Hello,

We fit out and lease parts-supply routes in assembly plants. For these we need a route train: a stand-on electric tow tractor that pulls carriers for five loads, each of up to 1,000 kg of goods. We expect to place 30 trains a year.

The goods travel in mesh boxes that we already own. Four measure 1,240 x 835 mm and weigh about 50 kg, and the fifth place takes two small ones of 605 x 835 mm. One person must be able to take any box off the train and push it the last few metres by hand, without uncoupling or moving the others, so please supply the trolleys too. Setting a load down or picking it up may take 10 s.

Our aisles are tight. The train may be 1.25 m wide when it drives straight and 16 m long with the tractor. It has to turn within an outer radius of 2.6 m, with the tail following the tractor's path. Floors are dry, level concrete with door sills up to 20 mm high, and some dock plates allow no more than 1.6 t on an axle. Fully loaded, it should reach 7 km/h. Our chargers are 48 V.

A load must neither sink nor roll off if the power fails or a plug comes out, and a stop button at the driver has to stop every drive. We regroup trains often, so one person should be able to couple and uncouple a carrier without tools. Our fitters do the repairs on site with ordinary tools and expect standard wearing parts.

This is a middle-priced product. Price matters, but a train that stands still costs our customers more than it saved.

Regards

## Design

**What a full train puts on its axles**

A carrier holds 1,000 kg of goods, 84 kg of trolley and box, and about 310 kg of its own structure: 1,394 kg, or 13.7 kN. I size each axle for 14 kN, 7 kN a wheel. The bought wheels, 250 x 60 mm, are rated at 900 kg.

With a 1,000 kg tractor and a 210 kg front module the train weighs 8.2 t. At 2 % rolling resistance that needs 1.6 kN. The tractor's 200 mm drive wheel gives 180 N·m / 0.1 m = 1.8 kN at 2.2 m/s.

**Taking one box out of the middle**

Trolleys coupled by drawbars are cheapest, but the third can't leave without opening the train. A platform with a ramp keeps the train closed, but 1,084 kg on a 1:10 slope needs a push of 1.1 kN for the slope alone, too much for one person.

I choose a C frame, open to the aisle. The trolley rolls in on the floor between two arms 1,297 mm apart, with 15 mm to the ledge plate at each end. Ledges on the arms pass 10 mm under it and then lift it. The last frame also has a prong across its middle, for the inner ends of two small trolleys.

The open side has a price: only one spine, 494 mm off the centre line, joins the arms. A jerk of 10 kN bends it with 4.9 kN·m. A 100 x 80 x 6 box section takes that at 88 MPa. The load's 4.0 kN on the nose x 0.76 m adds 62 MPa, and a push 185 mm above the spine 38 MPa: about 190 of S355's 355 MPa. The welds' fatigue has still to be worked out.

**Lifting five frames with six axles**

Raising the ledges within each frame would need two guided lifts a frame, ten in all. Instead the axles lift the frames. Each frame's nose rests on a ball above the axle ahead, so six lifts raise everything and each frame stands on three points.

The axle sits in a swing frame that pivots 455 mm behind it. A stroke of 80 mm turns it 10.5 degrees. Travel height is 60 mm, which leaves 50 mm under the trolley's castors.

Less about 0.7 kN of unsprung weight, the axle load at full stroke is 13.3 kN on a lever of 416 mm: 5.5 kN·m. The screw pulls at 101 mm, so it needs 55 kN. With a 10 mm lead and 90 % efficiency that is 97 N·m, and the gear motor gives 100. The 40 mm ball screw is rated at 125 kN static. It would run back under load, so the motor has a spring-applied brake.

The pull bends the axle beam level: 27.5 kN x 211 mm = 5.8 kN·m. The 120 x 60 x 8 section therefore lies flat, at 77 MPa from this pull alone; the wheels' load and the twist bring it to about 120, of 355. Disc springs in series with the screw give 4 mm, about 15 mm at the wheel.

**Why every axle steers**

At the 2.6 m limit the axles run on a radius of about 1.9 m. Frames follow each other at 2,270 mm. A fixed axle towed from above the one ahead would need a radius of √(1.9² − 2.27²), which doesn't exist. So all six axles steer, each by about half the angle between neighbouring frames.

An electric actuator behind the axle beam moves a rod 124 mm each way. Short tie rods turn the inner wheel 59 degrees and the outer one 36, so both aim at one centre half a pitch ahead. The kingpins stand over the wheels, which keeps the scrubbing torque low: 0.6 x 7 kN x about 20 mm = 84 N·m a wheel, 168 N·m an axle. The rod's 3 kN give about 315 N·m at their shortest lever of 106 mm.

**A joint that uncouples by hand**

A 50 mm ball turns in a bronze socket, with 90 degrees of yaw each way between frames, 60 at the tractor, and 7 degrees of pitch and roll for humps. Four M5 screws hold the socket in its eye. A pull of 10 kN, 25 mm below the eye's middle, tips it with 0.25 kN·m, which puts 1.7 kN on each of two screws 75 mm from the flange's far edge. The ball's 32 mm neck carries 10 kN x 30 mm = 0.3 kN·m at 95 MPa, or about 160 at its 4 mm fillet, against a yield of 205. The ball is stainless steel 316, so that a probe at its centre can read two magnets in the socket.

A latch swings over the socket. Pulling its plunger knob frees it, and no screw is undone. A drop leg then holds the frame while the module ahead sinks and draws its ball out.

**Keeping loads on without power**

At each end of the load bay a spring pushes a 16 mm bolt up through the trolley, two for a large one and one for a small one. A solenoid draws it down only while the frame is being set down. Contacts on the bolts block travel if a trolley isn't home.

One 48 V cable runs from module to module, through the spine and over the nose. Six steering drives at 7.8 A take 47 A of its 80 A, and 72 A at their peak. A stop loop runs out and back through every plug. When it opens, relays cut the motors and each brake's own lead, so the brakes hold the lifts.

**Making 180 axle modules a year**

That number doesn't pay for casting or stamping tools. Plates are laser-cut, folded and welded, frames are sawn box section, and round pieces are turned. Most loaded pieces are S355; deck, ledges and light brackets are S235, and most covers 2 mm DC01.

Welding moves bores, so the shapes allow for it. The bores for lift pins and pivot bushes are reamed in line after welding, as a standard bush leaves its shaft no play for a welding jig. Plain pins are kept by an axle holder on one face, whatever the lugs measure. Shim packs beside the pivot take up the spread of the swing arms. Swing arms and lift-pin lugs close right round the axle beam and are welded all round it.

Tractor, wheels, actuators, ball screws, bearings, castors and locks are bought. Wheel bearings are 6205, kingpin bearings 32206.

**Assembly and service**

Forks, wheels and steering go into the swing frame first. The load frame bolts to the chassis with four M16 screws. The swing frame is then shimmed and pinned to the chassis, and the lift screw to both. Each nose is lowered onto the ball ahead, starting at the tractor. Four screws free the tread plate over the control box.

**Check against the request**

The model below doesn't have the changes asked for here yet. Those to steering arms, uncoupling and power plugs hold up its release, and so do the sums still to be done on weld fatigue, locked steering and price, and the makers' word on the brakes of tractor and lift.

- **Payload, 1,000 kg a frame:** carried on paper, to be tested. The lift motor has only 3 % in hand at full stroke with the goods centred; beyond that it draws on its peak torque.
- **Boxes, and one load out at a time:** met by the open side, though the frames beside it sink too; does the buyer accept that? Pushing 1,084 kg takes about 0.2 kN at 2 %; the force to start it is to be tested.
- **Lift time, 10 s:** met on paper. The screw travels 21.3 mm at 2.8 mm/s, about 8 s for the whole stroke.
- **Width, 1.25 m straight:** met, 1.10 m. At full lock a steering arm stands out to 650 mm from the middle, inside the bend and at shin height. It stays in the lane that the frame sweeps, but it is a hazard to people beside the train. The arm must be shortened to swing behind a rounded guard inside the 1.25 m, and its lever worked out anew.
- **Length, 16 m:** met, 14.2 m.
- **Outer radius, 2.6 m:** met on paper. At full lock the modules need 2.18 m, and the tractor on the same path about 2.35 m. How well the tail follows is to be tested.
- **Sills, 20 mm:** missed from a standstill with a full load. A 14 kN axle needs about 9 kN to climb a square 20 mm edge, and the tractor gives 4 kN at its peak, so sills must be ramped or taken rolling. Will the buyer ramp them 1:8, for 14 kN / 8 + 1.6 kN = 3.4 kN? The drive wheel's grip must be checked for that: at a friction of 0.6 it takes 5.7 kN on the wheel. Clearance is enough when empty, with 45 mm under the tractor and 50 mm under the castors. A full load takes back about 20 mm, which the controller adds up to the end of the stroke; to be tested.
- **Axle load, 1.6 t:** met with the goods centred, about 1.4 t. Goods 0.23 m off centre toward it in both its frames make 1.6 t; can the buyer rule that out?
- **Speed, 7 km/h:** met on paper, 8 km/h on the straight. In tight bends the outer wheels carry more than 7 kN: with the goods' centre 0.65 m up, 2.2 m/s on a radius of 1.9 m adds 1,394 kg x 2.5 m/s² x 0.65 m / 0.88 m = 2.6 kN, too much for a wheel of 900 kg. The driver therefore has a slow setting of 1.1 m/s for bends under 8 m, which adds only 0.7 kN. The yaw probes alone would act too late; they hold the setting until the last frame is out of the bend. The modules have no wheel brakes, so the tractor alone stops 8.2 t; the stopping distance is to be tested. At 4 kN, which takes 6.7 kN on the drive wheel and must be checked too, it is 8.2 t x (2.2 m/s)² / 8 kN = 5 m, too far near people, so the slow setting serves there too: half the speed needs a quarter of the distance, 1.2 m. The tractor's maker must confirm it for the 8.2 - 1.0 = 7.2 t behind it without brakes on the modules.
- **48 V:** met by the tractor's battery.
- **Power failure and stop button:** provided for by spring-applied brakes, sprung bolts and the stop loop, but not shown yet; to be tested. The lift's brake must hold 55 kN x 10 mm / 2π / 180 = 0.5 N·m, which its maker has to confirm. The steering locks while the train still rolls, up to 5 m; how far it strays has to be worked out.
- **Coupling without tools:** missed as to safety. No tool is needed, but a frame must be emptied first, as its single leg has a castor for 150 kg. A loaded one would fall, so the latch needs a switch: while it is open, the module ahead must not sink unless switches at both ends of the bay report it empty. Where these switches sit, and their inputs on the control board, have to be worked out.
- **Repair on site:** missed in part. Bearings and pivot bushes are standard. Bronze bushes of our own, with 0.2 mm of play, would save the reaming but need a press; the standard ones are drawn in with a bolt, need no grease and carry 28 kN / (30 x 14 mm) = 67 MPa. The bronze ball socket is our own, but comes out with its four screws; may it stay special? Three power plugs on the control board are alike, and only leads cut to exact length keep them from being swapped. They must be keyed apart, for which the board has to be laid out anew.
- **Price:** not costed; to be done before release.

design.py (build123d, millimetres) builds the pieces and their assembly, and ends with product, the parts list, where each made piece names the folder of its shop programs. Part 1 of 4:

FILE: design.py
"""Compact tugger train: a stand-on tractor, a front module and five C frames on steered, lifting axles."""

import math

from build123d import *


# +y is forward and +x the open side. A module's sizes count from the floor under its coupling ball, lowered.
FRAMES = 5
PAYLOAD = 1000  # kg a frame
PITCH = 2270
TRACK = 880
WHEEL_D, WHEEL_W = 250, 60
LIFT_STROKE = 80
LIFT = 60  # as set for travel, empty; the controller weighs a load by the lift's current and adds its give, 20 at the rated load
STEERING_STROKE = 124  # each way: 59 degrees on the wheel inside a bend, and 36 on the one outside
YAW, ROCK, HITCH_YAW = 90, 7, 60  # the couplings' ranges
TAP_DRILL = {4: 3.3, 5: 4.2, 6: 5, 8: 6.8, 10: 8.5, 12: 10.2, 16: 14}
BEND_R = {2: 2, 3: 3, 4: 5, 5: 6, 6: 8, 10: 12}  # inside radius for each thickness

# Chassis
TOP_Z, TOP_T = 433, 6
UNDER_Z = TOP_Z - TOP_T
SKIN_T, HOOD_TOP_T = 2, 3
TREAD_T, TREAD_FRONT = 3, 35
TREAD_SCREWS = ((180, 0), (170, -490))  # the tread plate comes off to open the control box
FRONT_Y, FRONT_T = 113, 12
TAIL = (203, -587)  # where the tail meets the slanted sides
SLANT = 38
BEVEL_Y = -545
APRON_T, APRON_LOW = 3, 212
COWL_START, FOLD_END, STAY_END = 180, 196, 420  # along the slant
COWL_FRONT = ((207, FRONT_Y), (530, 70))
COWL_CREASE, COWL_SLOPE, COWL_SHOULDER = 330, 10, 470
COWL_FACETS = ((20, 30), (22, 26), (25, 70))  # turn and width of the folds that round the shoulder
COWL_SCREW_Y = (-60, -215, -370)
APRON_SCREWS = ((78, 392), (160, 408))  # along the slant, height
APRON_HOLES = ((20, 340), (20, 366))
EAR_HOLE, EAR_HOLE_AT = 28, (66, 226)
DECK_SCREWS = ((180, 50), (203, 50))
SKIRT_SCREWS = ((245, 390), (405, 385))
WEB_X, WEB_T, WEB_LOW = 232, 10, 356
PIVOT_Y, PIVOT_Z, PIVOT_D = -455, 300, 30
PIVOT_BORE = PIVOT_D + 0.2  # in the webs: the play that a welding jig needs; the load is always one way
SHAFT_BOLT_X = 195  # locks the pivot shaft to the cross tube, so that only the bushes turn on it
CROSS_BOX = (100, 80, 8)
DROP_LUG_X, DROP_LUG_T, DOUBLER_W = 46, 25, 56  # lug and doubler give each trunnion pin a reamed seat of two diameters
ARM_BACK = 380  # top of the swing arm, whose edge trips the lower limit switch
LIMIT_SWITCHES = ((-270, 372), (-120, ARM_BACK))  # upper and lower
SOCKET_AT, SOCKET_THREAD, SHELL_D, SHELL_H = (-170, 61), 40, 56, 55  # for the next module's plug
TRAIN_CABLE = 16
CLIP_REACH, CLIP_RISE, CLIP_T = 20, 11, 2  # from a cable clip's screw to its cable
FLANGE_X, FLANGE_Z = 155, (378, 478)  # M16 bolts between chassis, frame and nose
PAD_W, PAD_T, PAD_LOW, PAD_TOP = 370, 20, 335, 505
EYE_BOLT_X = 100
PAD_STRIP, STRIP_BOLTS = (120, 30, 8), (-40, 0, 40)

# Coupling; heights count from the ball's centre, but for the guard's
BALL_D, BALL_Z, BALL_RISE = 50, 480, 37
NECK_D, NECK_R, COLLAR_D, COLLAR_T = 32, 4, 60, 7  # 95 MPa in the neck at a pull of 10 kN
STUD_D, STUD_L, BALL_DOWEL = 24, 47, (0, 24)
PROBE_BORE, PROBE_THREAD = 11, 14  # the yaw sensor reads at the ball's centre, where pitch and roll don't shift it
SEAT_W, SEAT_REAR, SEAT_T = 244, -80, 10
RING_R, RING_H, RING_END = 66, 20, 50
GUARD_T, GUARD_SCREWS = 4, ((74, 484), (90, 464))
DOME_R, SOCKET_D, SKIRT_D, SKIRT = 48, 64, 72, 14  # the socket reaches so far below the ball's equator
SOCKET_FLANGE, SOCKET_SCREWS = (92, 4), [(x, y) for x in (-29, 29) for y in (-29, 29)]  # under the eye, so that it changes without a press
MAGNET_D, MAGNET_H, MAGNET_AT = 20, 6, 28  # one each side of the socket, unlike poles facing
POST_AT, POST, POST_X = (70, 78), (90, 45), 63
LATCH_GAP, LATCH_W, LATCH_HUB, LATCH_SWING = 0.6, 36, 27, 45
LATCH_PLATE, LATCH_T = 20, 19  # its underside is faced, and the counterbore is measured from there
LATCH_RISE = DOME_R + LATCH_GAP
LATCH_SHIM = 3  # a pack, picked to give the gap over the socket
SHOULDER_D, SHOULDER_L, LATCH_PLAY, COUNTERBORE = 20, 16, 0.2, 32  # shoulder screw ISO 7379
PLUNGER_AT, STOP_DOWEL_AT = (-34, -10), 26  # from the latch's pivot
PLUNGER_THREAD, PLUNGER_L, PLUNGER_PIN, PLUNGER_STROKE, PLUNGER_HOLE = 16, 20, 8, 10, 8.5

# Swing frame and forks
BEAM = (120, 60, 8)
BEAM_L, BEAM_LOW = 990, 277
ARM_X, ARM_T = 247, 20
BUSH_D, BUSH_L, BUSH_FLANGE = 34, 16, (42, 2)  # the length counts the flange
PIVOT_PLAY = 0.3
PIVOT_SHIM = ARM_X - BUSH_FLANGE[1] - PIVOT_PLAY - WEB_X - WEB_T  # a pack of 0.7 to 4.7 each side takes up the scatter of welding
JIG_HOLES = ((-360, 325), (-130, 335))  # hold an arm for boring, and then take a screw
ARM_END, HOOP_W, HOOP_PLAY = 42, 17, 1.2  # arms and lugs close round the beam and are welded all round it
SHAFT_L = 2 * (ARM_X + ARM_T) + 5  # the caps stand clear of the arms
KINGPIN_D, HOUSING_D, HOUSING_LOW, HOUSING_H = 30, 80, 269, 76
TAPER = (30, 62, 21.25)  # bearing 32206
SEAT_GRIP, HUB_GRIP = 0.03, 0.015  # tapered cups sit in N7, and the wheels' bearings in M7
KINGPIN_BEARINGS = (272, 318.75)
KINGPIN_TOP = KINGPIN_BEARINGS[1] + TAPER[2] + 12
MARKER_THREAD, MARKER_L = 8, 10  # the steering magnet screws into the kingpin, on its axis
FORK_T, FORK_IN, FORK_L, FORK_TOP = 10, 84, 110, 264
# Arms, rack and tie rods aim both wheels within 0.2 degrees at a centre half a pitch ahead of the axle
STEERING_ARM, ARM_OUT = 190, 58
RACK_D, RACK_HALF, RACK_Y, RACK_Z = 28, 320, -105, FORK_TOP - FORK_T / 2
HUB_L, HUB_PLAY = 64, 0.3
WHEEL_BEARING = (25, 52, 15)  # 6205
ROD_BALL, ROD_END_L = 22, 44
TIE_ROD_D, TIE_ROD_L = 20, 110
TIE_Z = FORK_TOP - FORK_T - ROD_BALL / 2
STRAP_AT = (-170, -30)  # screw of the antistatic strap
ANCHOR_X, ANCHOR_Z, ANCHOR_T, ANCHOR_BOLTS = 100, 292, 10, (-15, 15)

# Lift spindle; its own sizes count from the trunnions, and the pull tube's from the lift pin, forward
TRUNNION_Y, TRUNNION_Z = -350, 175
LIFT_PIN_Y, LIFT_PIN_Z = -20, 190
PIN_D, PIN_PLAY, PIN_END, PIN_SLOT = 25, 0.06, 13, 6  # lift pin and trunnion pins; a trunnion pin bends with 170 MPa at the full load
HOLDER, HOLDER_AT, HOLDER_PITCH = (60, 20, 5), 18, 36  # axle holder DIN 15058, which keeps a pin from one face, whatever its lugs measure
PIN_FLAT = HOLDER_AT - HOLDER[1] / 2 - 0.1
TRUNNION_BUSH, BUSH_AT = (PIN_D, 28, 15), 28.5
BEAM_LUG_X, LUG_T = 38.5, 15
SPINDLE_D, SPINDLE_REAR, SPINDLE_SHOULDER = 90, -67, 20
SCREW_D, SCREW_LEAD, SCREW_TIP, NUT_L = 40, 10, 185, 80
GEARBOX, GEARBOX_L, GEARBOX_PCD = 80, 66, 76
TUBE_D, TUBE_BORE, TUBE_THREAD, TUBE_CORE, TUBE_REAR = 75, 61, 64, 61.84, -180
# The stack gives 11 kN as fitted, the full load's 51 kN at 1.9 of its 4 mm (15 at the wheel), and 91 kN at the stop, three quarters to flat
DISC, STACK_GROUPS = (60, 30.5), 4
PISTON_L, STACK_L, PLUG_L, SPRING_TRAVEL = 50, 75.5, 20, 4
TUBE_FRONT = PISTON_L / 2 + STACK_L + PLUG_L
SET_SCREWS = (TUBE_REAR + PLUG_L / 2, TUBE_FRONT - PLUG_L / 2)  # lock the nut and the plug

# Control box
BOX_Y, BOX_SIZE, BOX_LUGS, BOX_LUG_T = -225, (220, 160, 66), (124, 55), 6.5
BOARD_SIZE, BOARD_HOLES, BOARD_T, BOARD_Z = (196, 136), (184, 124), 1.6, UNDER_Z - 55
BOARD_POSTS = ((-63, 42), (-24, 37), (9, 29), (62, 39))  # behind the plugs and the fuse, where the underside has no copper
ENTRY_W, ENTRY_Z, PLUG_Y = 164, UNDER_Z - 26, 48.5

# Load frame
FRAME_ARM = (80, 120, 6)
FRAME_HALF, TIP_MITRE, TIP_T = 550, 35, 5
TIP_SCREWS = ((-30, -35), (-30, 35))
ARM_LOW, ARM_TOP = 335, 455
REAR_ARM_Y = FRONT_Y + PAD_T
ARM_GAP = 1297
FRONT_ARM_Y = REAR_ARM_Y + FRAME_ARM[0] + ARM_GAP
LOAD_X, LOAD_Y = 25, FRONT_ARM_Y - ARM_GAP / 2
GUSSET_T = 6
SPINE = (100, 80, 6)
SPINE_X, SPINE_Z, SPINE_L = -FRAME_HALF + GUSSET_T + SPINE[0] / 2, ARM_LOW - SPINE[1] / 2, ARM_GAP + 2 * FRAME_ARM[0]
ARM_TIP = 519
KNEE_L = 88
GUSSET_TOP, CORNER_BLEND = 150, 62
CLIP_AT, GLAND_Y = -250, REAR_ARM_Y + 42  # the train cable runs under the rear arm into the spine
LEDGE_T, LEDGE_L, LEDGE_W, LEDGE_Z = 6, 700, 88, 225  # 10 under a trolley that rolls in, whose castors then travel 50 above the floor
FLARE, FLARE_L, FLARE_Z = 10, 60, (240, ARM_LOW - 5)  # the ledge's ends bend back under the arm, and lead a trolley in
LOCK_AT, LOCK_D, LOCK_L, LOCK_SPIGOT, LOCK_FLANGE_T, LOCK_SCREWS = 64, 44, 85, 28, 6.5, (-30, 30)  # a lock under each ledge
BOLT_D, BOLT_STROKE, BOLT_GUIDE = 16, 30, 45  # a spring holds its bolt up through the trolley's pan, which the sharpest crest raises by 24
STOP, STOP_L = (45, 45, 4), 280  # meet the trolleys' rails between the sleeves, whichever way round they come
PRONG, PRONG_L, HEEL = (160, 50, 4), 930, (80, 160, 6)
PRONG_X = SPINE_X - HEEL[0] / 2
GUIDE_X, GUIDE_Y = 335, 10
GUIDE = ((0, 0), (0, 115), (125, 115), (150, 45), (150, 0))
DESK_X, DESK_DEPTH, DESK_T = -460, 72, 4
DESK = ((0, 0), (0, 110), (55, 150), (200, 150), (200, 0))
DESK_SCREWS = ((19, 30), (19, 88), (181, 25), (181, 125))
COVER_X, COVER_W, COVER_Z = -305, 115, (410, 580)  # over the train cable
COVER_SCREWS = [(COVER_X + x, COVER_Z[0] + 15) for x in (20, COVER_W - 20)]

# Drop legs, pinned down to the floor for coupling; lowering the module ahead then draws its ball out of the socket.
# The trolleys are rolled out first: the one leg, on the closed side, carries 90 kg of an empty module.
LEG_D, LEG_SLEEVE, LEG_SLEEVE_L = 33, (50, 50, 8), 160
LEG_PIN_Z, LEG_SCREW_Z, LEG_GROOVE = 35, 57, (6, 4)
LEG_AT, LEG_OUT, LEG_DROPS = (-500, FRONT_ARM_Y + FRAME_ARM[0] + LEG_SLEEVE[1] / 2, ARM_LOW + 3), 143, (0, 150)
PROP_AT, PROP_OUT, PROP_DROPS = (-140, PIVOT_Y - (CROSS_BOX[0] + LEG_SLEEVE[1]) / 2, 150), 10, (0, 100, 200)  # the front module is tail-heavy

# Nose; its own sizes count from the ball's centre
NOSE = (80, 80, 6)
NOSE_LOW, NOSE_FRONT = 35, 70
NOSE_PLATE_Y, NOSE_PLATE_T = FRONT_ARM_Y + FRAME_ARM[0] + PAD_T, 20
NOSE_REAR = PITCH - NOSE_PLATE_Y - NOSE_PLATE_T
NOSE_MIDDLE, NOSE_GUSSET_T, RIB_T = BALL_Z + NOSE_LOW + NOSE[1] / 2, 8, 15
EYE_T = 20
HOOD = ((30, 258), (-310, 282, 400), (2 - NOSE_REAR, 130))
HOOD_SCREWS = ((-130, 75), (-340, 75))
HOOD_TOP_SCREWS = (115, 190)  # behind the crest
HOOD_SPACER = (10, 235)
HANDLE_D, HANDLE_SPAN, HANDLE_H, HANDLE_R, HANDLE_AT = 12, 110, 42, 18, 170
TOW_Y, TOW_Z = 680, 375  # towing arm and hitch
TOW_REAR = TOW_Y - REAR_ARM_Y
TOW_HOOD = ((30, 152), (-220, 152, 300), (-420, 125))
TOW_HANDLE_AT = 125
HITCH_GAP, SHELF_T = FRONT_Y - FRONT_T, 15
HITCH_BOLTS = [(x, z) for x in (-80, 80) for z in (280, 350)]
FEED_Z, FEED_CLIP = 210, (-90, 385)  # the tractor's socket lies under the hitch, so that the feed bends on the ball's axis

# Trolleys, standing on the floor
TROLLEY_W, TROLLEY_L, SMALL_L = 855, 1255, 620
UNDERSIDE, PAN_T, PAN_RIM = 235, 5, 57
CASTOR_X, LARGE_CASTOR_Y, SMALL_CASTOR_Y = 255, 225, 115  # from the trolley's end; the pedals swivel clear of ledge and prong
RAIL, RAIL_LOW = (30, 50, 3), 275
SMALL_CASTOR_H, CASTOR_POST_D = 155, 60  # the castors' heads run along the prong, and keep a trolley within reach of its lock
SLEEVE, SLEEVE_AT = (34, 40, 45), 125  # on the small trolleys' aisle side
LOCK_HOLE, LOCK_HOLE_AT = (48, 30), LOCK_AT - (ARM_GAP - TROLLEY_L) / 2
MESH, WIRE, CAGE_W = 50, 4, 835  # empty boxes of square wire

# Tractor, bought whole
TRACTOR_W, TRACTOR_L = 800, 1500
TRACTOR_WHEELS = ((-330, 150), (330, 150))
TRACTOR_WHEEL_D, DRIVE_WHEEL_Y = 200, 1270
BONNET_Z, DASH_T = 790, 40
CONSOLE_AT = (-170, 790, BONNET_Z + DASH_T)

UP = (Align.CENTER, Align.CENTER, Align.MIN)
DOWN = (Align.CENTER, Align.CENTER, Align.MAX)
CUT = Mode.SUBTRACT


def sin(degrees):
    return math.sin(math.radians(degrees))


def cos(degrees):
    return math.cos(math.radians(degrees))


def tan(degrees):
    return math.tan(math.radians(degrees))


def heading(a, b):
    return math.degrees(math.atan2(b[1] - a[1], b[0] - a[0]))


def between(a, b, x):
    """The second coordinate at x on the line through a and b."""
    return a[1] + (b[1] - a[1]) * (x - a[0]) / (b[0] - a[0])


def both_sides(*right):
    """Corners of the right half, followed by their mirror images."""
    return [*right, *[(-c[0], *c[1:]) for c in reversed(right)]]


def shifted(corners, offsets):
    """The corners of a closed outline whose edges are moved to their right, each by its offset."""
    moved = []
    for k, c in enumerate(corners):
        into, out = heading(corners[k - 1], c), heading(c, corners[(k + 1) % len(corners)])
        p, q, turn = offsets[k - 1], offsets[k], sin(out - into)
        moved.append((c[0] + (q * cos(into) - p * cos(out)) / turn, c[1] + (q * sin(into) - p * sin(out)) / turn))
    return moved


class Outline(BaseSketchObject):
    """A closed outline through corners (x, y), or (x, y, radius) where they are rounded."""

    def __init__(self, *corners, mode=Mode.ADD):
        face = Face(Wire.make_polygon([c[:2] for c in corners]))
        for x, y, *radius in corners:
            if radius:
                face = face.fillet_2d(radius[0], [face.vertices().sort_by_distance((x, y, 0))[0]])
        super().__init__(face if face.normal_at().Z > 0 else -face, mode=mode)


class Strip(Outline):
    """The section of a strip that is bent clockwise at each corner of its outer face."""

    def __init__(self, t, *corners):
        inner = shifted(corners, [t] * len(corners))
        for k, way in ((0, heading(*corners[:2])), (-1, heading(*corners[-2:]))):
            inner[k] = (corners[k][0] + t * sin(way), corners[k][1] - t * cos(way))
        radii = [[], *[[c[2] if len(c) > 2 else BEND_R[t] + t] for c in corners[1:-1]], []]
        super().__init__(*[(*c[:2], *r) for c, r in zip(corners, radii)],
                         *[(*c, *[v - t for v in r]) for c, r in zip(inner[::-1], radii[::-1])])


def turn(*corners):
    """Revolves a half section of corners (radius, z) about z."""
    with BuildSketch(Plane.XZ) as section:
        Outline(*corners)
    revolve(section.sketch, Axis.Z)


def fold(plane, a, b, angle, t):
    """Adds a bend on the edge a to b of a sheet that lies to its right, and returns the flange's plane, x along the edge."""
    start, end, r = plane.from_local_coords(a), plane.from_local_coords(b), BEND_R[t]
    along, up = (end - start).normalized(), plane.z_dir
    centre = start + up * (t + r if angle > 0 else -r)
    edge = Face(Wire.make_polygon([start, end, end + up * t, start + up * t]))
    revolve(edge, Axis(centre, along if angle > 0 else -along), abs(angle))
    about = Axis((0, 0, 0), along)
    return Plane(centre + (start - centre).rotate(about, angle), along, up.rotate(about, angle))


def flange(plane, t, *corners):
    with BuildSketch(plane) as face:
        Outline(*corners)
    extrude(face.sketch, t, plane.z_dir)


def tray(outline, t, depth):
    """A face on z = 0 with a wall folded up on each edge but the last. Returns the walls' planes."""
    r, walls = BEND_R[t], []
    inner = shifted(outline, [r + t] * (len(outline) - 1) + [0])
    flange(Plane.XY, t, *inner)
    for k, (a, b) in enumerate(zip(inner, inner[1:])):
        way, length = heading(a, b), math.dist(a, b)
        turns = [(heading(inner[k - 1], a) - way) % 360 if k else 0, (way - heading(b, inner[k + 2])) % 360 if k + 2 < len(inner) else 0]
        relief = [t if v else 0 for v in turns]
        reach = [v and t + r * tan(v / 2) - 0.2 for v in turns]
        ends = [(p[0] + s * cos(way), p[1] + s * sin(way)) for p, s in ((a, relief[0]), (b, -relief[1]))]
        wall = fold(Plane.XY, *ends, 90, t)
        length -= sum(relief)
        rise = [[(0, 0), (0, t), (-reach[0], t)] if turns[0] else [(0, 0)], [(length + reach[1], t), (length, t), (length, 0)] if turns[1] else [(length, 0)]]
        flange(wall, t, *rise[0], (-reach[0], depth - r - t), (length + reach[1], depth - r - t), *rise[1])
        walls.append(wall)
    return walls


def holes(plane, d, *centres, depth=None):
    """Holes square to a plane: through a sheet that lies on it, or so deep behind it."""
    with BuildSketch(plane) as circles:
        with Locations(*centres):
            Circle(d / 2)
    extrude(circles.sketch, depth or 12, -plane.z_dir, both=not depth, mode=CUT)


def tapped(plane, d, *centres, depth):
    """Blind holes behind a plane: the thread so deep, and under it the core hole with the drill's point."""
    core, end = TAP_DRILL[d] / 2, depth + d / 2
    with BuildSketch(Plane.XZ) as section:
        Outline((0, 0), (d / 2, 0), (d / 2, -depth), (core, -depth), (core, -end), (0, -end - core / tan(59)))
    for centre in centres:
        at = plane.location * Pos(*centre)
        revolve(at * section.sketch, Axis(at.position, plane.z_dir), mode=CUT)


def blind(plane, d, *centres, depth):
    """Drilled holes behind a plane, so deep and ending in the drill's point."""
    with BuildSketch(Plane.XZ) as section:
        Outline((0, 0), (d / 2, 0), (d / 2, -depth), (0, -depth - d / 2 / tan(59)))
    for centre in centres:
        at = plane.location * Pos(*centre)
        revolve(at * section.sketch, Axis(at.position, plane.z_dir), mode=CUT)


def hollow_section(size, length, mitres=(0, 0)):
    """A box section along z, from 0 to length on its axis; a mitre moves its end by tan x the x-coordinate."""
    w, h, wall = size
    with BuildPart() as part:
        with BuildSketch(Plane.XY.offset(-w)):
            RectangleRounded(w, h, 2 * wall)
            RectangleRounded(w - 2 * wall, h - 2 * wall, wall, mode=CUT)
        extrude(amount=length + 2 * w)
        for z, mitre, keep in ((0, mitres[0], Keep.TOP), (length, mitres[1], Keep.BOTTOM)):
            split(bisect_by=Plane((0, 0, z), z_dir=(-sin(mitre), 0, cos(mitre))), keep=keep)
    return part.part


def on_slant(s, out=0):
    """The point in plan that lies s along the right slanted side and so far outside it."""
    return TAIL[0] + s * sin(SLANT) + out * cos(SLANT), TAIL[1] + s * cos(SLANT) - out * sin(SLANT)


def slant_plane(side=1, out=0):
    """The slanted side, seen from outside: y is the height, and x runs forward on the right side, back on the left."""
    x, y = on_slant(0, out)
    return Plane((side * x, y, 0), (sin(SLANT), side * cos(SLANT), 0), (side * cos(SLANT), -sin(SLANT), 0))


def cowl_edge(y):
    """How far the cowl's inner edge lies from the middle."""
    return between(COWL_FRONT[0][::-1], on_slant(COWL_START)[::-1], y)


COWL_SCREWS = [(round(cowl_edge(y)) + 14, y) for y in COWL_SCREW_Y]
FLANGE_BOLTS = [(x, z) for x in (-FLANGE_X, FLANGE_X) for z in FLANGE_Z]
BOX_SCREWS = [(i * BOX_LUGS[0], BOX_Y + j * BOX_LUGS[1]) for i in (-1, 1) for j in (-1, 1)]
BOARD_SCREWS = [(i * BOARD_HOLES[0] / 2, j * BOARD_HOLES[1] / 2) for i in (-1, 1) for j in (-1, 1)]
GEARBOX_SCREWS = [(GEARBOX_PCD / 2 * cos(a), GEARBOX_PCD / 2 * sin(a)) for a in (45, 135, 225, 315)]
HOLDER_SCREWS = [(way * HOLDER_PITCH / 2, HOLDER_AT) for way in (-1, 1)]
LEADS = {"upper limit": 5, "lower limit": 5, "lift motor": 10, "steering sensor": 5, "lift switch": 7, "train in": 12, "train out": 5, "yaw sensor": 5, "steering actuator": 10}
ENTRY = {lead: 18 * (k - 4) for k, lead in enumerate(LEADS)}
POWER_LEADS = [lead for lead, d in LEADS.items() if d >= 10]


# Chassis

def make_top_plate():
    r, start = BEND_R[TOP_T], 62
    rear, ahead = on_slant(start, -r - TOP_T), on_slant(FOLD_END, -r - TOP_T)
    plane = Plane.XY.offset(UNDER_Z)
    stay = [(start, 0), (FOLD_END, 0), (FOLD_END, 6), (STAY_END, 18, 6), (STAY_END, 55, 8), (300, 43, 200), (start, 43, 8)]  # along the slant, down
    with BuildPart() as part:
        with BuildSketch(plane):
            Outline(*both_sides((WEB_X + WEB_T + 3, FRONT_Y - FRONT_T), (COWL_CREASE - 1, -330, 100), (COWL_CREASE - 1, -400, 10), ahead, rear, (rear[0] - 10, BEVEL_Y + 1)))
            Circle(STUD_D / 2 + 0.5, mode=CUT)
            with Locations(SOCKET_AT):
                Circle(SOCKET_THREAD / 2 + 0.25, mode=CUT)
            with Locations(*DECK_SCREWS):
                Circle(4, mode=CUT)
            with Locations(*both_sides(*COWL_SCREWS), *BOX_SCREWS):
                Circle(3, mode=CUT)
            with Locations(*both_sides(*TREAD_SCREWS)):
                Circle(2, mode=CUT)
            with Locations((0, BOX_Y)):
                RectangleRounded(BOX_SIZE[0] + 2, BOX_SIZE[1] + 2, 9, mode=CUT)
        extrude(amount=TOP_T)
        flange(fold(plane, ahead, rear, -90, TOP_T), TOP_T, *[(FOLD_END - s, *c) for s, *c in stay])
        flange(fold(plane, (-rear[0], rear[1]), (-ahead[0], ahead[1]), -90, TOP_T), TOP_T, *[(s - start, *c) for s, *c in stay])
        for side in (-1, 1):
            holes(slant_plane(side), 6, *[(side * s, z) for s, z in APRON_SCREWS + SKIRT_SCREWS], depth=TOP_T)
    return part.part


def make_web():
    rear, low = PIVOT_Y - CROSS_BOX[0] / 2 - 7, PIVOT_Z - CROSS_BOX[1] / 2 - 10
    with BuildPart() as part:
        with BuildSketch():
            Outline((FRONT_Y - FRONT_T, UNDER_Z), (FRONT_Y - FRONT_T, WEB_LOW), (-90, WEB_LOW, 60), (-390, low, 40), (rear, low, 20), (rear, UNDER_Z))
            with Locations((PIVOT_Y, PIVOT_Z)):
                Circle(PIVOT_BORE / 2, mode=CUT)
            with Locations(*LIMIT_SWITCHES):
                Circle(6, mode=CUT)
        extrude(amount=WEB_T)
    return part.part


def make_front_plate():
    with BuildPart() as part:
        with BuildSketch():
            Outline(*both_sides((WEB_X + WEB_T, WEB_LOW, 5), (WEB_X + WEB_T, TOP_Z), (PAD_W / 2, TOP_Z), (PAD_W / 2, PAD_TOP, 12)))
            with Locations(*FLANGE_BOLTS):
                Circle(8.75, mode=CUT)
        extrude(amount=FRONT_T)
    return part.part


def make_cross_tube():
    with BuildPart() as part:
        add(hollow_section(CROSS_BOX, 2 * WEB_X))
        holes(Plane.XZ.offset(CROSS_BOX[1] / 2), 10.5, (0, WEB_X + SHAFT_BOLT_X), depth=CROSS_BOX[1])
    return part.part


def make_drop_lug():
    front, low = PIVOT_Y + CROSS_BOX[0] / 2, PIVOT_Z - CROSS_BOX[1] / 2
    with BuildPart() as part:
        with BuildSketch():
            Outline((TRUNNION_Y - 34, TRUNNION_Z - 34, 28), (TRUNNION_Y + 34, TRUNNION_Z - 34, 28), (TRUNNION_Y + 34, 270, 60), (-345, UNDER_Z),
                    (front, UNDER_Z), (front, low), (-480, low), (-480, low - 14, 5), (TRUNNION_Y - 34, 238, 12))
            with Locations((TRUNNION_Y, TRUNNION_Z)):
                Circle(PIN_D / 2, mode=CUT)
        extrude(amount=DROP_LUG_T)
    return part.part


def make_lug_doubler():
    half = DOUBLER_W / 2
    with BuildPart() as part:
        with BuildSketch():
            Outline(*both_sides((half, -half, 22), (half, 50, 10)))
            Circle(PIN_D / 2, mode=CUT)
        extrude(amount=DROP_LUG_T)
        tapped(Plane.XY.offset(DROP_LUG_T), 8, *HOLDER_SCREWS, depth=14)
    return part.part


def make_seat_plate():
    with BuildPart() as part:
        with BuildSketch():
            Outline(*both_sides((SEAT_W / 2 + 5, FRONT_Y - FRONT_T), (SEAT_W / 2 + 5, SEAT_REAR - 5, 12)))
            Circle(STUD_D / 2 + 0.5, mode=CUT)
            with Locations(BALL_DOWEL):
                Circle(3.1, mode=CUT)
        extrude(amount=SEAT_T)
    return part.part


def make_seat_wall():
    front = FRONT_Y - FRONT_T
    with BuildPart() as part:
        with BuildSketch():
            Strip(6, *both_sides((SEAT_W / 2, front), (SEAT_W / 2, SEAT_REAR)))
        extrude(amount=60)
        with BuildSketch(Plane.YZ):
            Outline((SEAT_REAR - 1, 25), (52, 25, 15), (72, 60), (72, 61), (SEAT_REAR - 1, 61))
        extrude(amount=SEAT_W, both=True, mode=CUT)
        holes(Plane.YZ.offset(SEAT_W / 2), 6, *[(y, z - TOP_Z - SEAT_T) for y, z in GUARD_SCREWS])
    return part.part


def make_seat_ring():
    with BuildPart() as part:
        with BuildSketch():
            Strip(3, *both_sides((RING_R, RING_END), (RING_R, -RING_R, RING_R - 5)))
        extrude(amount=RING_H)
    return part.part


def make_latch_guard():
    with BuildPart() as part:
        with BuildSketch():
            Outline((64, 454, 4), (100, 454, 4), (100, 505, 4), (84, 505, 4), (84, 543, 4), (64, 543, 4))
            with Locations(*GUARD_SCREWS):
                Circle(3.3, mode=CUT)
        extrude(amount=GUARD_T)
    return part.part


def make_coupling_ball():
    stud, end, collar = STUD_D / 2, -BALL_RISE - STUD_L, COLLAR_T - BALL_RISE
    with BuildPart() as part:
        with BuildSketch(Plane.XZ) as section:
            Circle(BALL_D / 2)
            Rectangle(BALL_D, BALL_D, align=(Align.MAX, Align.CENTER), mode=CUT)
            Outline((0, end), (stud - 2, end), (stud, end + 2), (stud, -BALL_RISE), (COLLAR_D / 2, -BALL_RISE), (COLLAR_D / 2, collar), (NECK_D / 2, collar), (NECK_D / 2, 0), (0, 0))
            fillet(section.vertices().filter_by_position(Axis.X, NECK_D / 2 - 0.1, NECK_D / 2 + 0.1), NECK_R)
            Outline((0, end), (6, end), (6, end + PROBE_THREAD), (PROBE_BORE / 2, end + PROBE_THREAD), (PROBE_BORE / 2, 0.5), (0, 0.5 + PROBE_BORE / 2 / tan(59)), mode=CUT)
        revolve(axis=Axis.Z)
        holes(Plane.XY.offset(collar), 5.98, BALL_DOWEL, depth=COLLAR_T)
    return part.part


POST_H, POST_Y = BALL_RISE + LATCH_RISE - LATCH_SHIM, FRONT_Y - FRONT_T - POST[1] / 2
POST_PIVOT = (POST_AT[0] - POST_X, POST_AT[1] - POST_Y)
POST_PLUNGER, POST_DOWEL = ((POST_PIVOT[0] + x, POST_PIVOT[1] + y) for x, y in (PLUNGER_AT, (STOP_DOWEL_AT, 0)))


def make_latch_post():
    top = Plane.XY.offset(POST_H)
    with BuildPart() as part:
        Box(*POST, POST_H, align=UP)
        tapped(top, 16, POST_PIVOT, depth=26)
        blind(top, PLUNGER_HOLE, POST_PLUNGER, depth=12)
        blind(top, 7.98, POST_DOWEL, depth=16)
    return part.part


def make_latch():
    tip, slack = (-POST_AT[0], -POST_AT[1]), 0.4
    with BuildPart() as part:
        with BuildSketch():
            SlotCenterPoint((tip[0] / 2, tip[1] / 2), tip, LATCH_W)
            SlotCenterPoint((PLUNGER_AT[0] / 2, PLUNGER_AT[1] / 2), PLUNGER_AT, 30)
            Circle(LATCH_HUB)
            with BuildLine(mode=Mode.PRIVATE) as swing:
                CenterArc((0, 0), STOP_DOWEL_AT, slack, LATCH_SWING - 2 * slack)
            SlotArc(swing.edge(), 8 + slack, mode=CUT)  # its ends meet the stop dowel, shut and open
            Circle(SHOULDER_D / 2, mode=CUT)
            with Locations(PLUNGER_AT):
                Circle(PLUNGER_THREAD / 2, mode=CUT)
        extrude(amount=LATCH_T)
        holes(Plane.XY.offset(LATCH_T), COUNTERBORE, (0, 0), depth=LATCH_T - SHOULDER_L + LATCH_PLAY)
    return part.part


def make_apron():
    t, r = APRON_T, BEND_R[APRON_T]
    rise = BEVEL_Y - TAIL[1]
    half, top = TAIL[0] - r * tan(45 - SLANT / 2), TOP_Z - rise - 4
    back = Plane.XZ.offset(-TAIL[1])
    with BuildPart() as part:
        flange(back, t, *both_sides((half, APRON_LOW), (half, top - 6), (half - 4, top - 6), (half - 4, top)))
        width, length = 2 * (half - 4), rise / cos(45) - 1
        bevel = fold(back, (4 - half, top), (half - 4, top), -45, t)
        flange(bevel, t, (0, 0), (width, 0), (width + 34, length), (-34, length))
        holes(bevel, 12, (65, 22), (width - 65, 22))
        start, high = r * tan(45 - SLANT / 2), top - 6 - APRON_LOW
        for side in (1, -1):
            ends = ((side * half, top - 6), (side * half, APRON_LOW))[::side]
            outline = [(APRON_LOW, start), (APRON_LOW, start + 5), (191, 28, 12), (199, 105, 8), (241, 96, 12), (268, 56, 15), (350, 56, 80), (366, COWL_START - 1),
                       (TOP_Z, COWL_START - 1), (TOP_Z, rise / cos(SLANT)), (top + 2, start + 3), (top - 6, start + 3), (top - 6, start)]
            flange(fold(back, *ends, SLANT - 90, t), t, *[(z - APRON_LOW if side < 0 else high - z + APRON_LOW, s - start, *c) for z, s, *c in outline])
            holes(slant_plane(side), 6.6, *[(side * s, z) for s, z in APRON_SCREWS + APRON_HOLES])
            holes(slant_plane(side), EAR_HOLE, (side * EAR_HOLE_AT[0], EAR_HOLE_AT[1]))
    return part.part


def make_tread_plate():
    notch, widest = SEAT_W / 2 + 8, on_slant(COWL_START - 4, -4)
    with BuildPart() as part:
        with BuildSketch():
            Outline(*both_sides((notch, SEAT_REAR - 8, 10), (notch, TREAD_FRONT, 3), (cowl_edge(TREAD_FRONT) - 6, TREAD_FRONT, 3),
                                (widest[0] - 2, widest[1], 10), (on_slant(52, -4)[0], BEVEL_Y + 3, 10)))
        extrude(amount=TREAD_T)
        with Locations(*[(x, y, TREAD_T) for x, y in both_sides(*TREAD_SCREWS)]):
            CounterSinkHole(2.25, 4.5, counter_sink_angle=90)
    return part.part


def cowl(side):
    t, lean = SKIN_T, sin(COWL_SLOPE) * cos(SLANT)
    setback = BEND_R[t] * (1 - lean)
    front = lambda x: between(*COWL_FRONT, x)
    rear = lambda x: between(on_slant(0, -setback), on_slant(100, -setback), x)
    along = lambda x: (x - on_slant(0, -setback)[0]) / sin(SLANT)
    top, a, b = Plane.XY.offset(TOP_Z), (COWL_CREASE, front(COWL_CREASE)), (COWL_CREASE, rear(COWL_CREASE))
    with BuildPart() as part:
        flange(top, t, COWL_FRONT[0], a, b, on_slant(COWL_START, -setback))
        holes(top, 6.6, *COWL_SCREWS)
        planes, edges = [top], []
        for angle, width in ((COWL_SLOPE, (COWL_SHOULDER - COWL_CREASE) / cos(COWL_SLOPE)), *COWL_FACETS):
            plane = fold(planes[-1], a, b, -angle, t)
            edge, length = plane.origin + plane.y_dir * width, plane.origin.Y - rear(plane.origin.X)
            a, b = (plane.origin.Y - front(edge.X), width), (plane.origin.Y - rear(edge.X), width)
            flange(plane, t, (0, 0), (length, 0), b, a)
            planes.append(plane)
            edges.append((a, b, length, along(edge.X) - 3, edge.Z - 3))
        slope, (a, b, length, *_) = planes[1], edges[0]
        on_rear, on_front = ([(p[0] + (q[0] - p[0]) * f, q[1] * f) for f in (0.97, 0.03)] for p, q in (((length, 0), b), ((0, 0), a)))

        skirt = fold(slope, *on_rear, math.degrees(math.asin(lean)) - 90, t)
        local = lambda s, z, *radius: (*tuple(skirt.to_local_coords(slant_plane().from_local_coords((s, z))))[:2], *radius)
        length = math.dist(*on_rear)
        flange(skirt, t, (length, 0), (0, 0), (0, 3), *[local(s, z) for *_, s, z in edges[1:]], local(350, 368, 420), local(COWL_START, 366), local(COWL_START, TOP_Z - 4), (length, 3))
        holes(slant_plane(), 6.6, *SKIRT_SCREWS)

        length = math.dist(*on_front)
        flange(fold(slope, *on_front[::-1], -90, t), t, (0, 0), (length, 0), (length + 8, 62, 5), (20, 58, 300), (-70, 74, 5), (-80, 18, 3), (0, 3))
        if side < 0:
            mirror(about=Plane.YZ, mode=Mode.REPLACE)
    return part.part


def make_right_cowl():
    return cowl(1)


def make_left_cowl():
    return cowl(-1)


def make_pivot_shaft():
    r, end = PIVOT_D / 2, SHAFT_L / 2  # ground shafting, h6
    with BuildPart() as part:
        turn((0, -end), (r - 1, -end), (r, 2 - end), (r, end - 2), (r - 1, end), (0, end))
        for way in (1, -1):
            tapped(Plane((0, 0, way * end), z_dir=(0, 0, way)), 10, (0, 0), depth=25)
        holes(Plane.YZ.offset(r), 10.2, (0, SHAFT_BOLT_X), depth=PIVOT_D)
    return part.part


def make_shaft_cap():
    with BuildPart() as part:
        turn((5.5, 0), (23, 0), (23, 6.5), (21.5, 8), (11.2, 8), (5.5, 2.3))
    return part.part


# Swing frame

def make_axle_beam():
    with BuildPart() as part:
        add(hollow_section(BEAM, BEAM_L))
        holes(Plane.XZ.offset(BEAM[1] / 2), HOUSING_D, *[(0, (BEAM_L + way * TRACK) / 2) for way in (-1, 1)], depth=BEAM[1])
        holes(Plane.XZ.offset(BEAM[1] / 2), 5, (STRAP_AT[1], BEAM_L / 2 + STRAP_AT[0]), depth=BEAM[2])
    return part.part


def make_beam_cap():
    with BuildPart() as part:
        with BuildSketch():
            RectangleRounded(BEAM[1] - 4, BEAM[0] - 4, 2 * BEAM[2] - 2)
        extrude(amount=TIP_T)
    return part.part


HOOP = (BEAM[0] + HOOP_PLAY) / 2 + HOOP_W


def beam_window(way):
    """The opening that the axle beam is threaded through; its play lies above the beam (1) or below it (-1)."""
    with Locations((0, BEAM_LOW + (BEAM[1] + way * HOOP_PLAY) / 2)):
        RectangleRounded(BEAM[0] + HOOP_PLAY, BEAM[1] + HOOP_PLAY, 2 * BEAM[2] - 2, mode=CUT)


def make_swing_arm():
    rear, top, low, belly = PIVOT_Y - ARM_END, BEAM_LOW + BEAM[1], BEAM_LOW - HOOP_PLAY - HOOP_W, RACK_Z + 24  # the belly clears the steering rod
    _, y, z = (round(v) for v in (swung(LIFT_STROKE).inverse() * Pos(0, *LIMIT_SWITCHES[0])).position)  # this edge leaves the upper limit switch at full stroke
    with BuildPart() as part:
        with BuildSketch():
            Outline((rear, PIVOT_Z - ARM_END, 30), (rear, PIVOT_Z + 38, 30), (y - 25, z, 20), (y + 30, z, 20), (-200, ARM_BACK, 40), (-BEAM[0] / 2, ARM_BACK, 40),
                    (HOOP, top + 24, 24), (HOOP, low, 28), (-68, low, 15), (RACK_Y + 13, belly, 55), (-200, belly + 9, 200))
            beam_window(-1)
            with Locations((PIVOT_Y, PIVOT_Z)):
                Circle(BUSH_D / 2, mode=CUT)
            with Locations(*JIG_HOLES):
                Circle(4, mode=CUT)
        extrude(amount=ARM_T)
    return part.part


def make_pivot_bush():
    bore, out, rim, t = PIVOT_D / 2 + 0.03, BUSH_D / 2 + 0.04, BUSH_FLANGE[0] / 2, BUSH_FLANGE[1]
    with BuildPart() as part:
        turn((bore, -t), (rim, -t), (rim, 0), (out, 0), (out, BUSH_L - t), (bore, BUSH_L - t))
    return part.part


def make_kingpin_housing():
    seat, low, high = (TAPER[1] - SEAT_GRIP) / 2, KINGPIN_BEARINGS[0] + TAPER[2] - HOUSING_LOW, KINGPIN_BEARINGS[1] - HOUSING_LOW
    out = HOUSING_D / 2 - 0.1
    with BuildPart() as part:
        turn((seat + 1, 0), (out - 1, 0), (out, 1), (out, HOUSING_H - 1), (out - 1, HOUSING_H), (seat + 1, HOUSING_H), (seat, HOUSING_H - 1),
             (seat, high), (27, high), (27, low), (seat, low), (seat, 1))
    return part.part


def make_beam_lug():
    top, low = BEAM_LOW + BEAM[1] + HOOP_PLAY + HOOP_W, BEAM_LOW - 15
    with BuildPart() as part:
        with BuildSketch():
            Outline((-HOOP, top, 28), (HOOP, top, 28), (HOOP, low, 20), (LIFT_PIN_Y + 22, LIFT_PIN_Z - 32, 25), (-50, LIFT_PIN_Z - 32, 25), (-HOOP, low, 20))
            beam_window(1)
            with Locations((LIFT_PIN_Y, LIFT_PIN_Z)):
                Circle(PIN_D / 2, mode=CUT)
                with Locations(*HOLDER_SCREWS):
                    Circle(4, mode=CUT)
        extrude(amount=LUG_T)
    return part.part


def make_anchor_lug():
    with BuildPart() as part:
        with BuildSketch():
            Outline(*both_sides((32, -BEAM[0] / 2 - RACK_Y), (32, -20, 12)))
            with Locations(*[(x, 0) for x in ANCHOR_BOLTS]):
                Circle(5.5, mode=CUT)
        extrude(amount=ANCHOR_T)
    return part.part


def make_fork():
    half, r, axle, end = FORK_IN / 2, BEND_R[FORK_T], WHEEL_D / 2, FORK_L / 2
    plane, leg = Plane.XY.offset(FORK_TOP - FORK_T), FORK_TOP - FORK_T - r - axle
    with BuildPart() as part:
        with BuildSketch(plane):
            Rectangle(2 * (half - r), FORK_L)
            Circle(KINGPIN_D / 2 + 0.15, mode=CUT)
        extrude(amount=FORK_T)
        for side in (1, -1):
            x = side * (half - r)
            flange(fold(plane, (x, side * end), (x, -side * end), -90, FORK_T), FORK_T,
                   (0, 0), (FORK_L, 0), (FORK_L, 32), (end + 22, leg + 28, 26), (end - 22, leg + 28, 26), (0, 32))
        holes(Plane.YZ.offset(half + FORK_T), 16.5, (0, axle), depth=FORK_IN + 2 * FORK_T)
    return part.part


def make_steering_arm():
    root = FORK_IN / 2 - BEND_R[FORK_T]
    with BuildPart() as part:
        with BuildSketch():
            Outline((-root, -FORK_L / 2), (root, -FORK_L / 2), (ARM_OUT + 24, -STEERING_ARM - 12, 17), (ARM_OUT - 10, -STEERING_ARM - 26, 17))
            with Locations((ARM_OUT, -STEERING_ARM)):
                Circle(6.1, mode=CUT)
        extrude(amount=FORK_T)
    return part.part


def make_kingpin():
    r, seat = KINGPIN_D / 2, KINGPIN_BEARINGS[0] - FORK_TOP
    top = KINGPIN_TOP - FORK_TOP
    with BuildPart() as part:
        turn((0, 1 - FORK_T), (r - 0.5, 1 - FORK_T), (r, 1.5 - FORK_T), (r, 0), (25, 0), (25, 4), (19, 4), (19, seat), (r, seat), (r, top - 1), (r - 1, top), (0, top))
        tapped(Plane.XY.offset(top), MARKER_THREAD, (0, 0), depth=MARKER_L + 2)
    return part.part


def make_kingpin_cap():
    seat = TAPER[1] / 2
    with BuildPart() as part:
        turn((27, -4), (seat - 0.5, -4), (seat + 0.03, -3), (seat + 0.03, 0), (35, 0), (35, 16), (32, 19), (0, 19), (0, 15), (27, 15))
    return part.part


def make_axle_bush():
    r = WHEEL_BEARING[0] / 2 - 0.01
    with BuildPart() as part:
        turn((8.25, 0), (r - 0.5, 0), (r, 0.5), (r, (HUB_L + HUB_PLAY) / 2), (16, (HUB_L + HUB_PLAY) / 2), (16, FORK_IN / 2), (8.25, FORK_IN / 2))
    return part.part


def make_tie_rod():
    with BuildPart() as part:
        Cylinder(TIE_ROD_D / 2, TIE_ROD_L)
        for way in (1, -1):
            tapped(Plane((0, 0, way * TIE_ROD_L / 2), z_dir=(0, 0, way)), 12, (0, 0), depth=25)
    return part.part


def slotted_pin(length):
    """A plain pin that reaches so far behind the face of its lug, with a slot for the axle holder."""
    r = (PIN_D - PIN_PLAY) / 2
    with BuildPart() as part:
        turn((0, -length), (r - 1, -length), (r, 1 - length), (r, PIN_END - 1), (r - 1, PIN_END), (0, PIN_END))
        with BuildSketch(Plane.YZ), Locations((PIN_FLAT, HOLDER[2] / 2)):
            RectangleRounded(PIN_D, PIN_SLOT, 0.5, align=(Align.MIN, Align.CENTER))
        extrude(amount=PIN_D, both=True, mode=CUT)
    return part.part


def make_lift_pin():
    return slotted_pin(2 * (BEAM_LUG_X + LUG_T) + 6)


# Lift spindle

def make_spindle_housing():
    seat, out, front = (TAPER[1] - SEAT_GRIP) / 2, SPINDLE_D / 2, SPINDLE_SHOULDER + TAPER[2] + 2
    with BuildPart() as part:
        turn((seat + 0.5, SPINDLE_REAR), (out - 1, SPINDLE_REAR), (out, SPINDLE_REAR + 1), (out, 47), (39, 53), (39, 80), (35, 80), (35, front), (seat + 1, front),
             (seat, front - 1), (seat, SPINDLE_SHOULDER), (27, SPINDLE_SHOULDER), (27, -SPINDLE_SHOULDER), (seat, -SPINDLE_SHOULDER), (seat, SPINDLE_REAR + 0.5))
        tapped(Plane((0, 0, SPINDLE_REAR), z_dir=(0, 0, -1)), 6, *GEARBOX_SCREWS, depth=17)
        for way in (1, -1):
            holes(Plane((way * out, 0, 0), z_dir=(way, 0, 0)), TRUNNION_BUSH[1], (0, 0), depth=out)
    return part.part


def make_trunnion_pin():
    return slotted_pin(DROP_LUG_X + 2 * DROP_LUG_T - BUSH_AT)


def make_pull_tube():
    steps = ((TUBE_THREAD, 0), (TUBE_THREAD, PLUG_L + 4), (TUBE_CORE, PLUG_L + 4), (TUBE_CORE, PLUG_L + 9), (TUBE_BORE, PLUG_L + 9))
    with BuildPart() as part:
        turn((TUBE_D / 2, TUBE_REAR), (TUBE_D / 2, TUBE_FRONT), *[(d / 2, TUBE_FRONT - z) for d, z in steps], *[(d / 2, TUBE_REAR + z) for d, z in reversed(steps)])
        with BuildSketch(Plane.YZ):
            with Locations((0, SPRING_TRAVEL / 2)):
                SlotCenterToCenter(SPRING_TRAVEL, PIN_D + 0.1, rotation=90)
        extrude(amount=TUBE_D, both=True, mode=CUT)
        holes(Plane((0, TUBE_D / 2, 0), (1, 0, 0), (0, 1, 0)), 5, *[(0, -z) for z in SET_SCREWS], depth=TUBE_D / 2)
    return part.part


def make_spring_piston():
    r, end, spigot = TUBE_BORE / 2 - 0.15, PISTON_L / 2, DISC[1] / 2 - 0.25
    with BuildPart() as part:
        turn((0, -end), (r - 1, -end), (r, 1 - end), (r, end), (spigot, end), (spigot, end + STACK_L - 7), (spigot - 1, end + STACK_L - 6), (0, end + STACK_L - 6))
        holes(Plane.YZ.offset(r), PIN_D, (0, 0), depth=2 * r)
    return part.part


def make_preload_plug():
    r = TUBE_THREAD / 2
    with BuildPart() as part:
        turn((0, 0), (r - 1.5, 0), (r, 1.5), (r, PLUG_L - 1.5), (r - 1.5, PLUG_L), (0, PLUG_L))
        holes(Plane.XY.offset(PLUG_L), 6, (-18, 0), (18, 0), depth=8)  # for a pin spanner
    return part.part

def make_control_board():
    with BuildPart() as part:
        with BuildSketch():
            Rectangle(*BOARD_SIZE)
            with Locations(*BOARD_SCREWS):
                Circle(2.15, mode=CUT)
            with Locations(*[(ENTRY[lead] + 3.18, PLUG_Y) for lead in POWER_LEADS]), GridLocations(0, 27.44, 1, 2):
                Circle(1.5, mode=CUT)  # pegs of the Mega-Fit plugs
        extrude(amount=BOARD_T)
    return part.part


# Load frame

COVER_HOLES = [(z - ARM_LOW - FRAME_ARM[1] / 2, x + FRAME_HALF - GUSSET_T) for x, z in COVER_SCREWS]
CLIP_HOLE = (REAR_ARM_Y + FRAME_ARM[0] / 2 - GLAND_Y + CLIP_REACH, CLIP_AT + FRAME_HALF - GUSSET_T)  # on the front arm it lies under the cable cover


def make_frame_arm():
    with BuildPart() as part:
        add(hollow_section(FRAME_ARM, ARM_TIP + FRAME_HALF - GUSSET_T, (0, TIP_MITRE)))
        holes(Plane.YZ.offset(-FRAME_ARM[0] / 2), 6, *COVER_HOLES)
        holes(Plane.XZ.offset(-FRAME_ARM[1] / 2), 6, CLIP_HOLE)
    return part.part


def make_cable_cover():
    (low, top), rear, ahead = COVER_Z, FRONT_ARM_Y - SKIN_T, NOSE_PLATE_Y + NOSE_PLATE_T + SKIN_T
    with BuildPart() as part:
        with BuildSketch(Plane.YZ.offset(COVER_X)):
            Strip(SKIN_T, (rear, low), (rear, top - 20), (rear + 20, top), (ahead, top), (ahead, low))  # one edge is bevelled to clear the punch
        extrude(amount=COVER_W)
        holes(Plane.XZ.offset(-rear), 6.6, *COVER_SCREWS)
    return part.part


def make_tip_plate():
    with BuildPart() as part:
        with BuildSketch():
            RectangleRounded(round(FRAME_ARM[0] / cos(TIP_MITRE)) - 4, FRAME_ARM[1] - 4, 10)
        extrude(amount=TIP_T)
        with Locations(*[(x, y, TIP_T) for x, y in TIP_SCREWS]):
            CounterSinkHole(2, 4.5, counter_sink_angle=90)
    return part.part


def make_spine():
    with BuildPart() as part:
        add(hollow_section(SPINE, SPINE_L))
        holes(Plane.YZ.offset(SPINE[0] / 2), 25, (0, GLAND_Y - REAR_ARM_Y), depth=SPINE[2])  # for a cable gland M25
    return part.part


def make_knee():
    return hollow_section((SPINE[1], SPINE[0], SPINE[2]), KNEE_L, (-45, 45))


def make_corner_gusset():
    low = ARM_LOW - SPINE[1] + 12
    with BuildPart() as part:
        with BuildSketch():
            Outline((0, low, 8), (0, ARM_TOP, 4), (GUSSET_TOP, ARM_TOP), (285, ARM_LOW - 12), (320, ARM_LOW - 12, 5), (320, low, 5))
        extrude(amount=GUSSET_T)
    return part.part


def make_corner_plate():
    """Lies on the arm and the gusset, beside the switch housing, and rounds the corner of the load bay."""
    outer, beside, inner, end = 4 - FRAME_ARM[0], DESK_X + FRAME_HALF - 4, GUSSET_T + SPINE[0], GUSSET_TOP - FRAME_ARM[0]
    tip = inner + CORNER_BLEND + 4
    with BuildPart() as part:
        with BuildSketch():
            Outline((3, outer, 4), (beside, outer, 4), (beside, -2), (tip, -2), (tip, 4), (inner, 4, CORNER_BLEND), (inner, end), (3, end))
        extrude(amount=GUSSET_T)
    return part.part


def make_flange_pad():
    with BuildPart() as part:
        with BuildSketch():
            Outline(*both_sides((PAD_W / 2, PAD_LOW, 12), (PAD_W / 2, PAD_TOP, 12)))
            with Locations(*FLANGE_BOLTS):
                Circle(8, mode=CUT)
        extrude(amount=PAD_T)
        tapped(Plane((0, PAD_TOP, PAD_T / 2), (1, 0, 0), (0, 1, 0)), 10, (-EYE_BOLT_X, 0), (EYE_BOLT_X, 0), depth=20)
        tapped(Plane((0, PAD_TOP, PAD_T / 2), (1, 0, 0), (0, 1, 0)), 8, *[(x, 0) for x in STRIP_BOLTS], depth=16)
    return part.part


def make_pad_strip():
    """Lies on the front plate, so that the frame hangs level while its flange bolts go in."""
    with BuildPart() as part:
        with BuildSketch():
            with Locations((0, (PAD_T - PAD_STRIP[1]) / 2)):
                RectangleRounded(*PAD_STRIP[:2], 3)
            with Locations(*[(x, 0) for x in STRIP_BOLTS]):
                Circle(4.5, mode=CUT)
        extrude(amount=PAD_STRIP[2])
    return part.part


def make_ledge():
    with BuildPart() as part:
        with BuildSketch(Plane.YZ):
            Strip(LEDGE_T, (LEDGE_W, LEDGE_Z - LEDGE_T), (0, LEDGE_Z - LEDGE_T), (0, ARM_LOW + 55))
        extrude(amount=LEDGE_L / 2, both=True)
        holes(Plane.XY.offset(LEDGE_Z), LOCK_SPIGOT + 0.3, (0, LOCK_AT))
        holes(Plane.XY.offset(LEDGE_Z), 6, *[(x, LOCK_AT) for x in LOCK_SCREWS])
        high = FLARE_Z[1] - FLARE_Z[0]
        for side in (1, -1):
            ends = [(side * LEDGE_L / 2, z) for z in FLARE_Z[::-side]]
            flange(fold(Plane.XZ.offset(-LEDGE_T), *ends, FLARE, LEDGE_T), LEDGE_T, (0, 0), (high, 0), (high, FLARE_L, 10), (0, FLARE_L, 10))
    return part.part


def make_prong():
    return hollow_section(PRONG, PRONG_L)


def make_prong_heel():
    return hollow_section(HEEL, ARM_LOW - SPINE[1] - LEDGE_Z)


def make_trolley_stop():
    return hollow_section(STOP, STOP_L)


def make_guide_post():
    with BuildPart() as part:
        tray(GUIDE, 3, FRAME_ARM[0] - GUIDE_Y - 4)
    return part.part


def make_switch_housing():
    t, r = DESK_T, BEND_R[DESK_T]
    with BuildPart() as part:
        walls = tray(DESK, t, DESK_DEPTH - r - t)
        for wall, first, length in ((walls[0], 10, 84), (walls[-1], 3, 120)):
            edge = DESK_DEPTH - 2 * (r + t)
            flange(fold(wall, (first, edge), (first + length, edge), 90, t), t, (0, 0), (length, 0), (length, 19, 4), (0, 19, 4))
        holes(Plane.XY.offset(DESK_DEPTH), 4, *DESK_SCREWS, depth=t)
        holes(Plane.YZ.offset(DESK[-1][0]), 22.5, (60, 35), depth=t)
    return part.part


def make_housing_lid():
    with BuildPart() as part:
        with BuildSketch():
            Outline(*[(x, max(z, 1), 4) for x, z in DESK])
            with Locations(*DESK_SCREWS):
                Circle(2.25, mode=CUT)
            with Locations((46, 45)):
                SlotOverall(64, 22, rotation=90, mode=CUT)
        extrude(amount=SKIN_T)
    return part.part


def make_leg_sleeve():
    w, h, wall = LEG_SLEEVE
    with BuildPart() as part:
        add(hollow_section(LEG_SLEEVE, LEG_SLEEVE_L))
        holes(Plane.YZ.offset(w / 2), PLUNGER_THREAD, (0, LEG_PIN_Z), depth=wall)
        holes(Plane.XZ.offset(-h / 2), 5, (0, LEG_SCREW_Z))
    return part.part
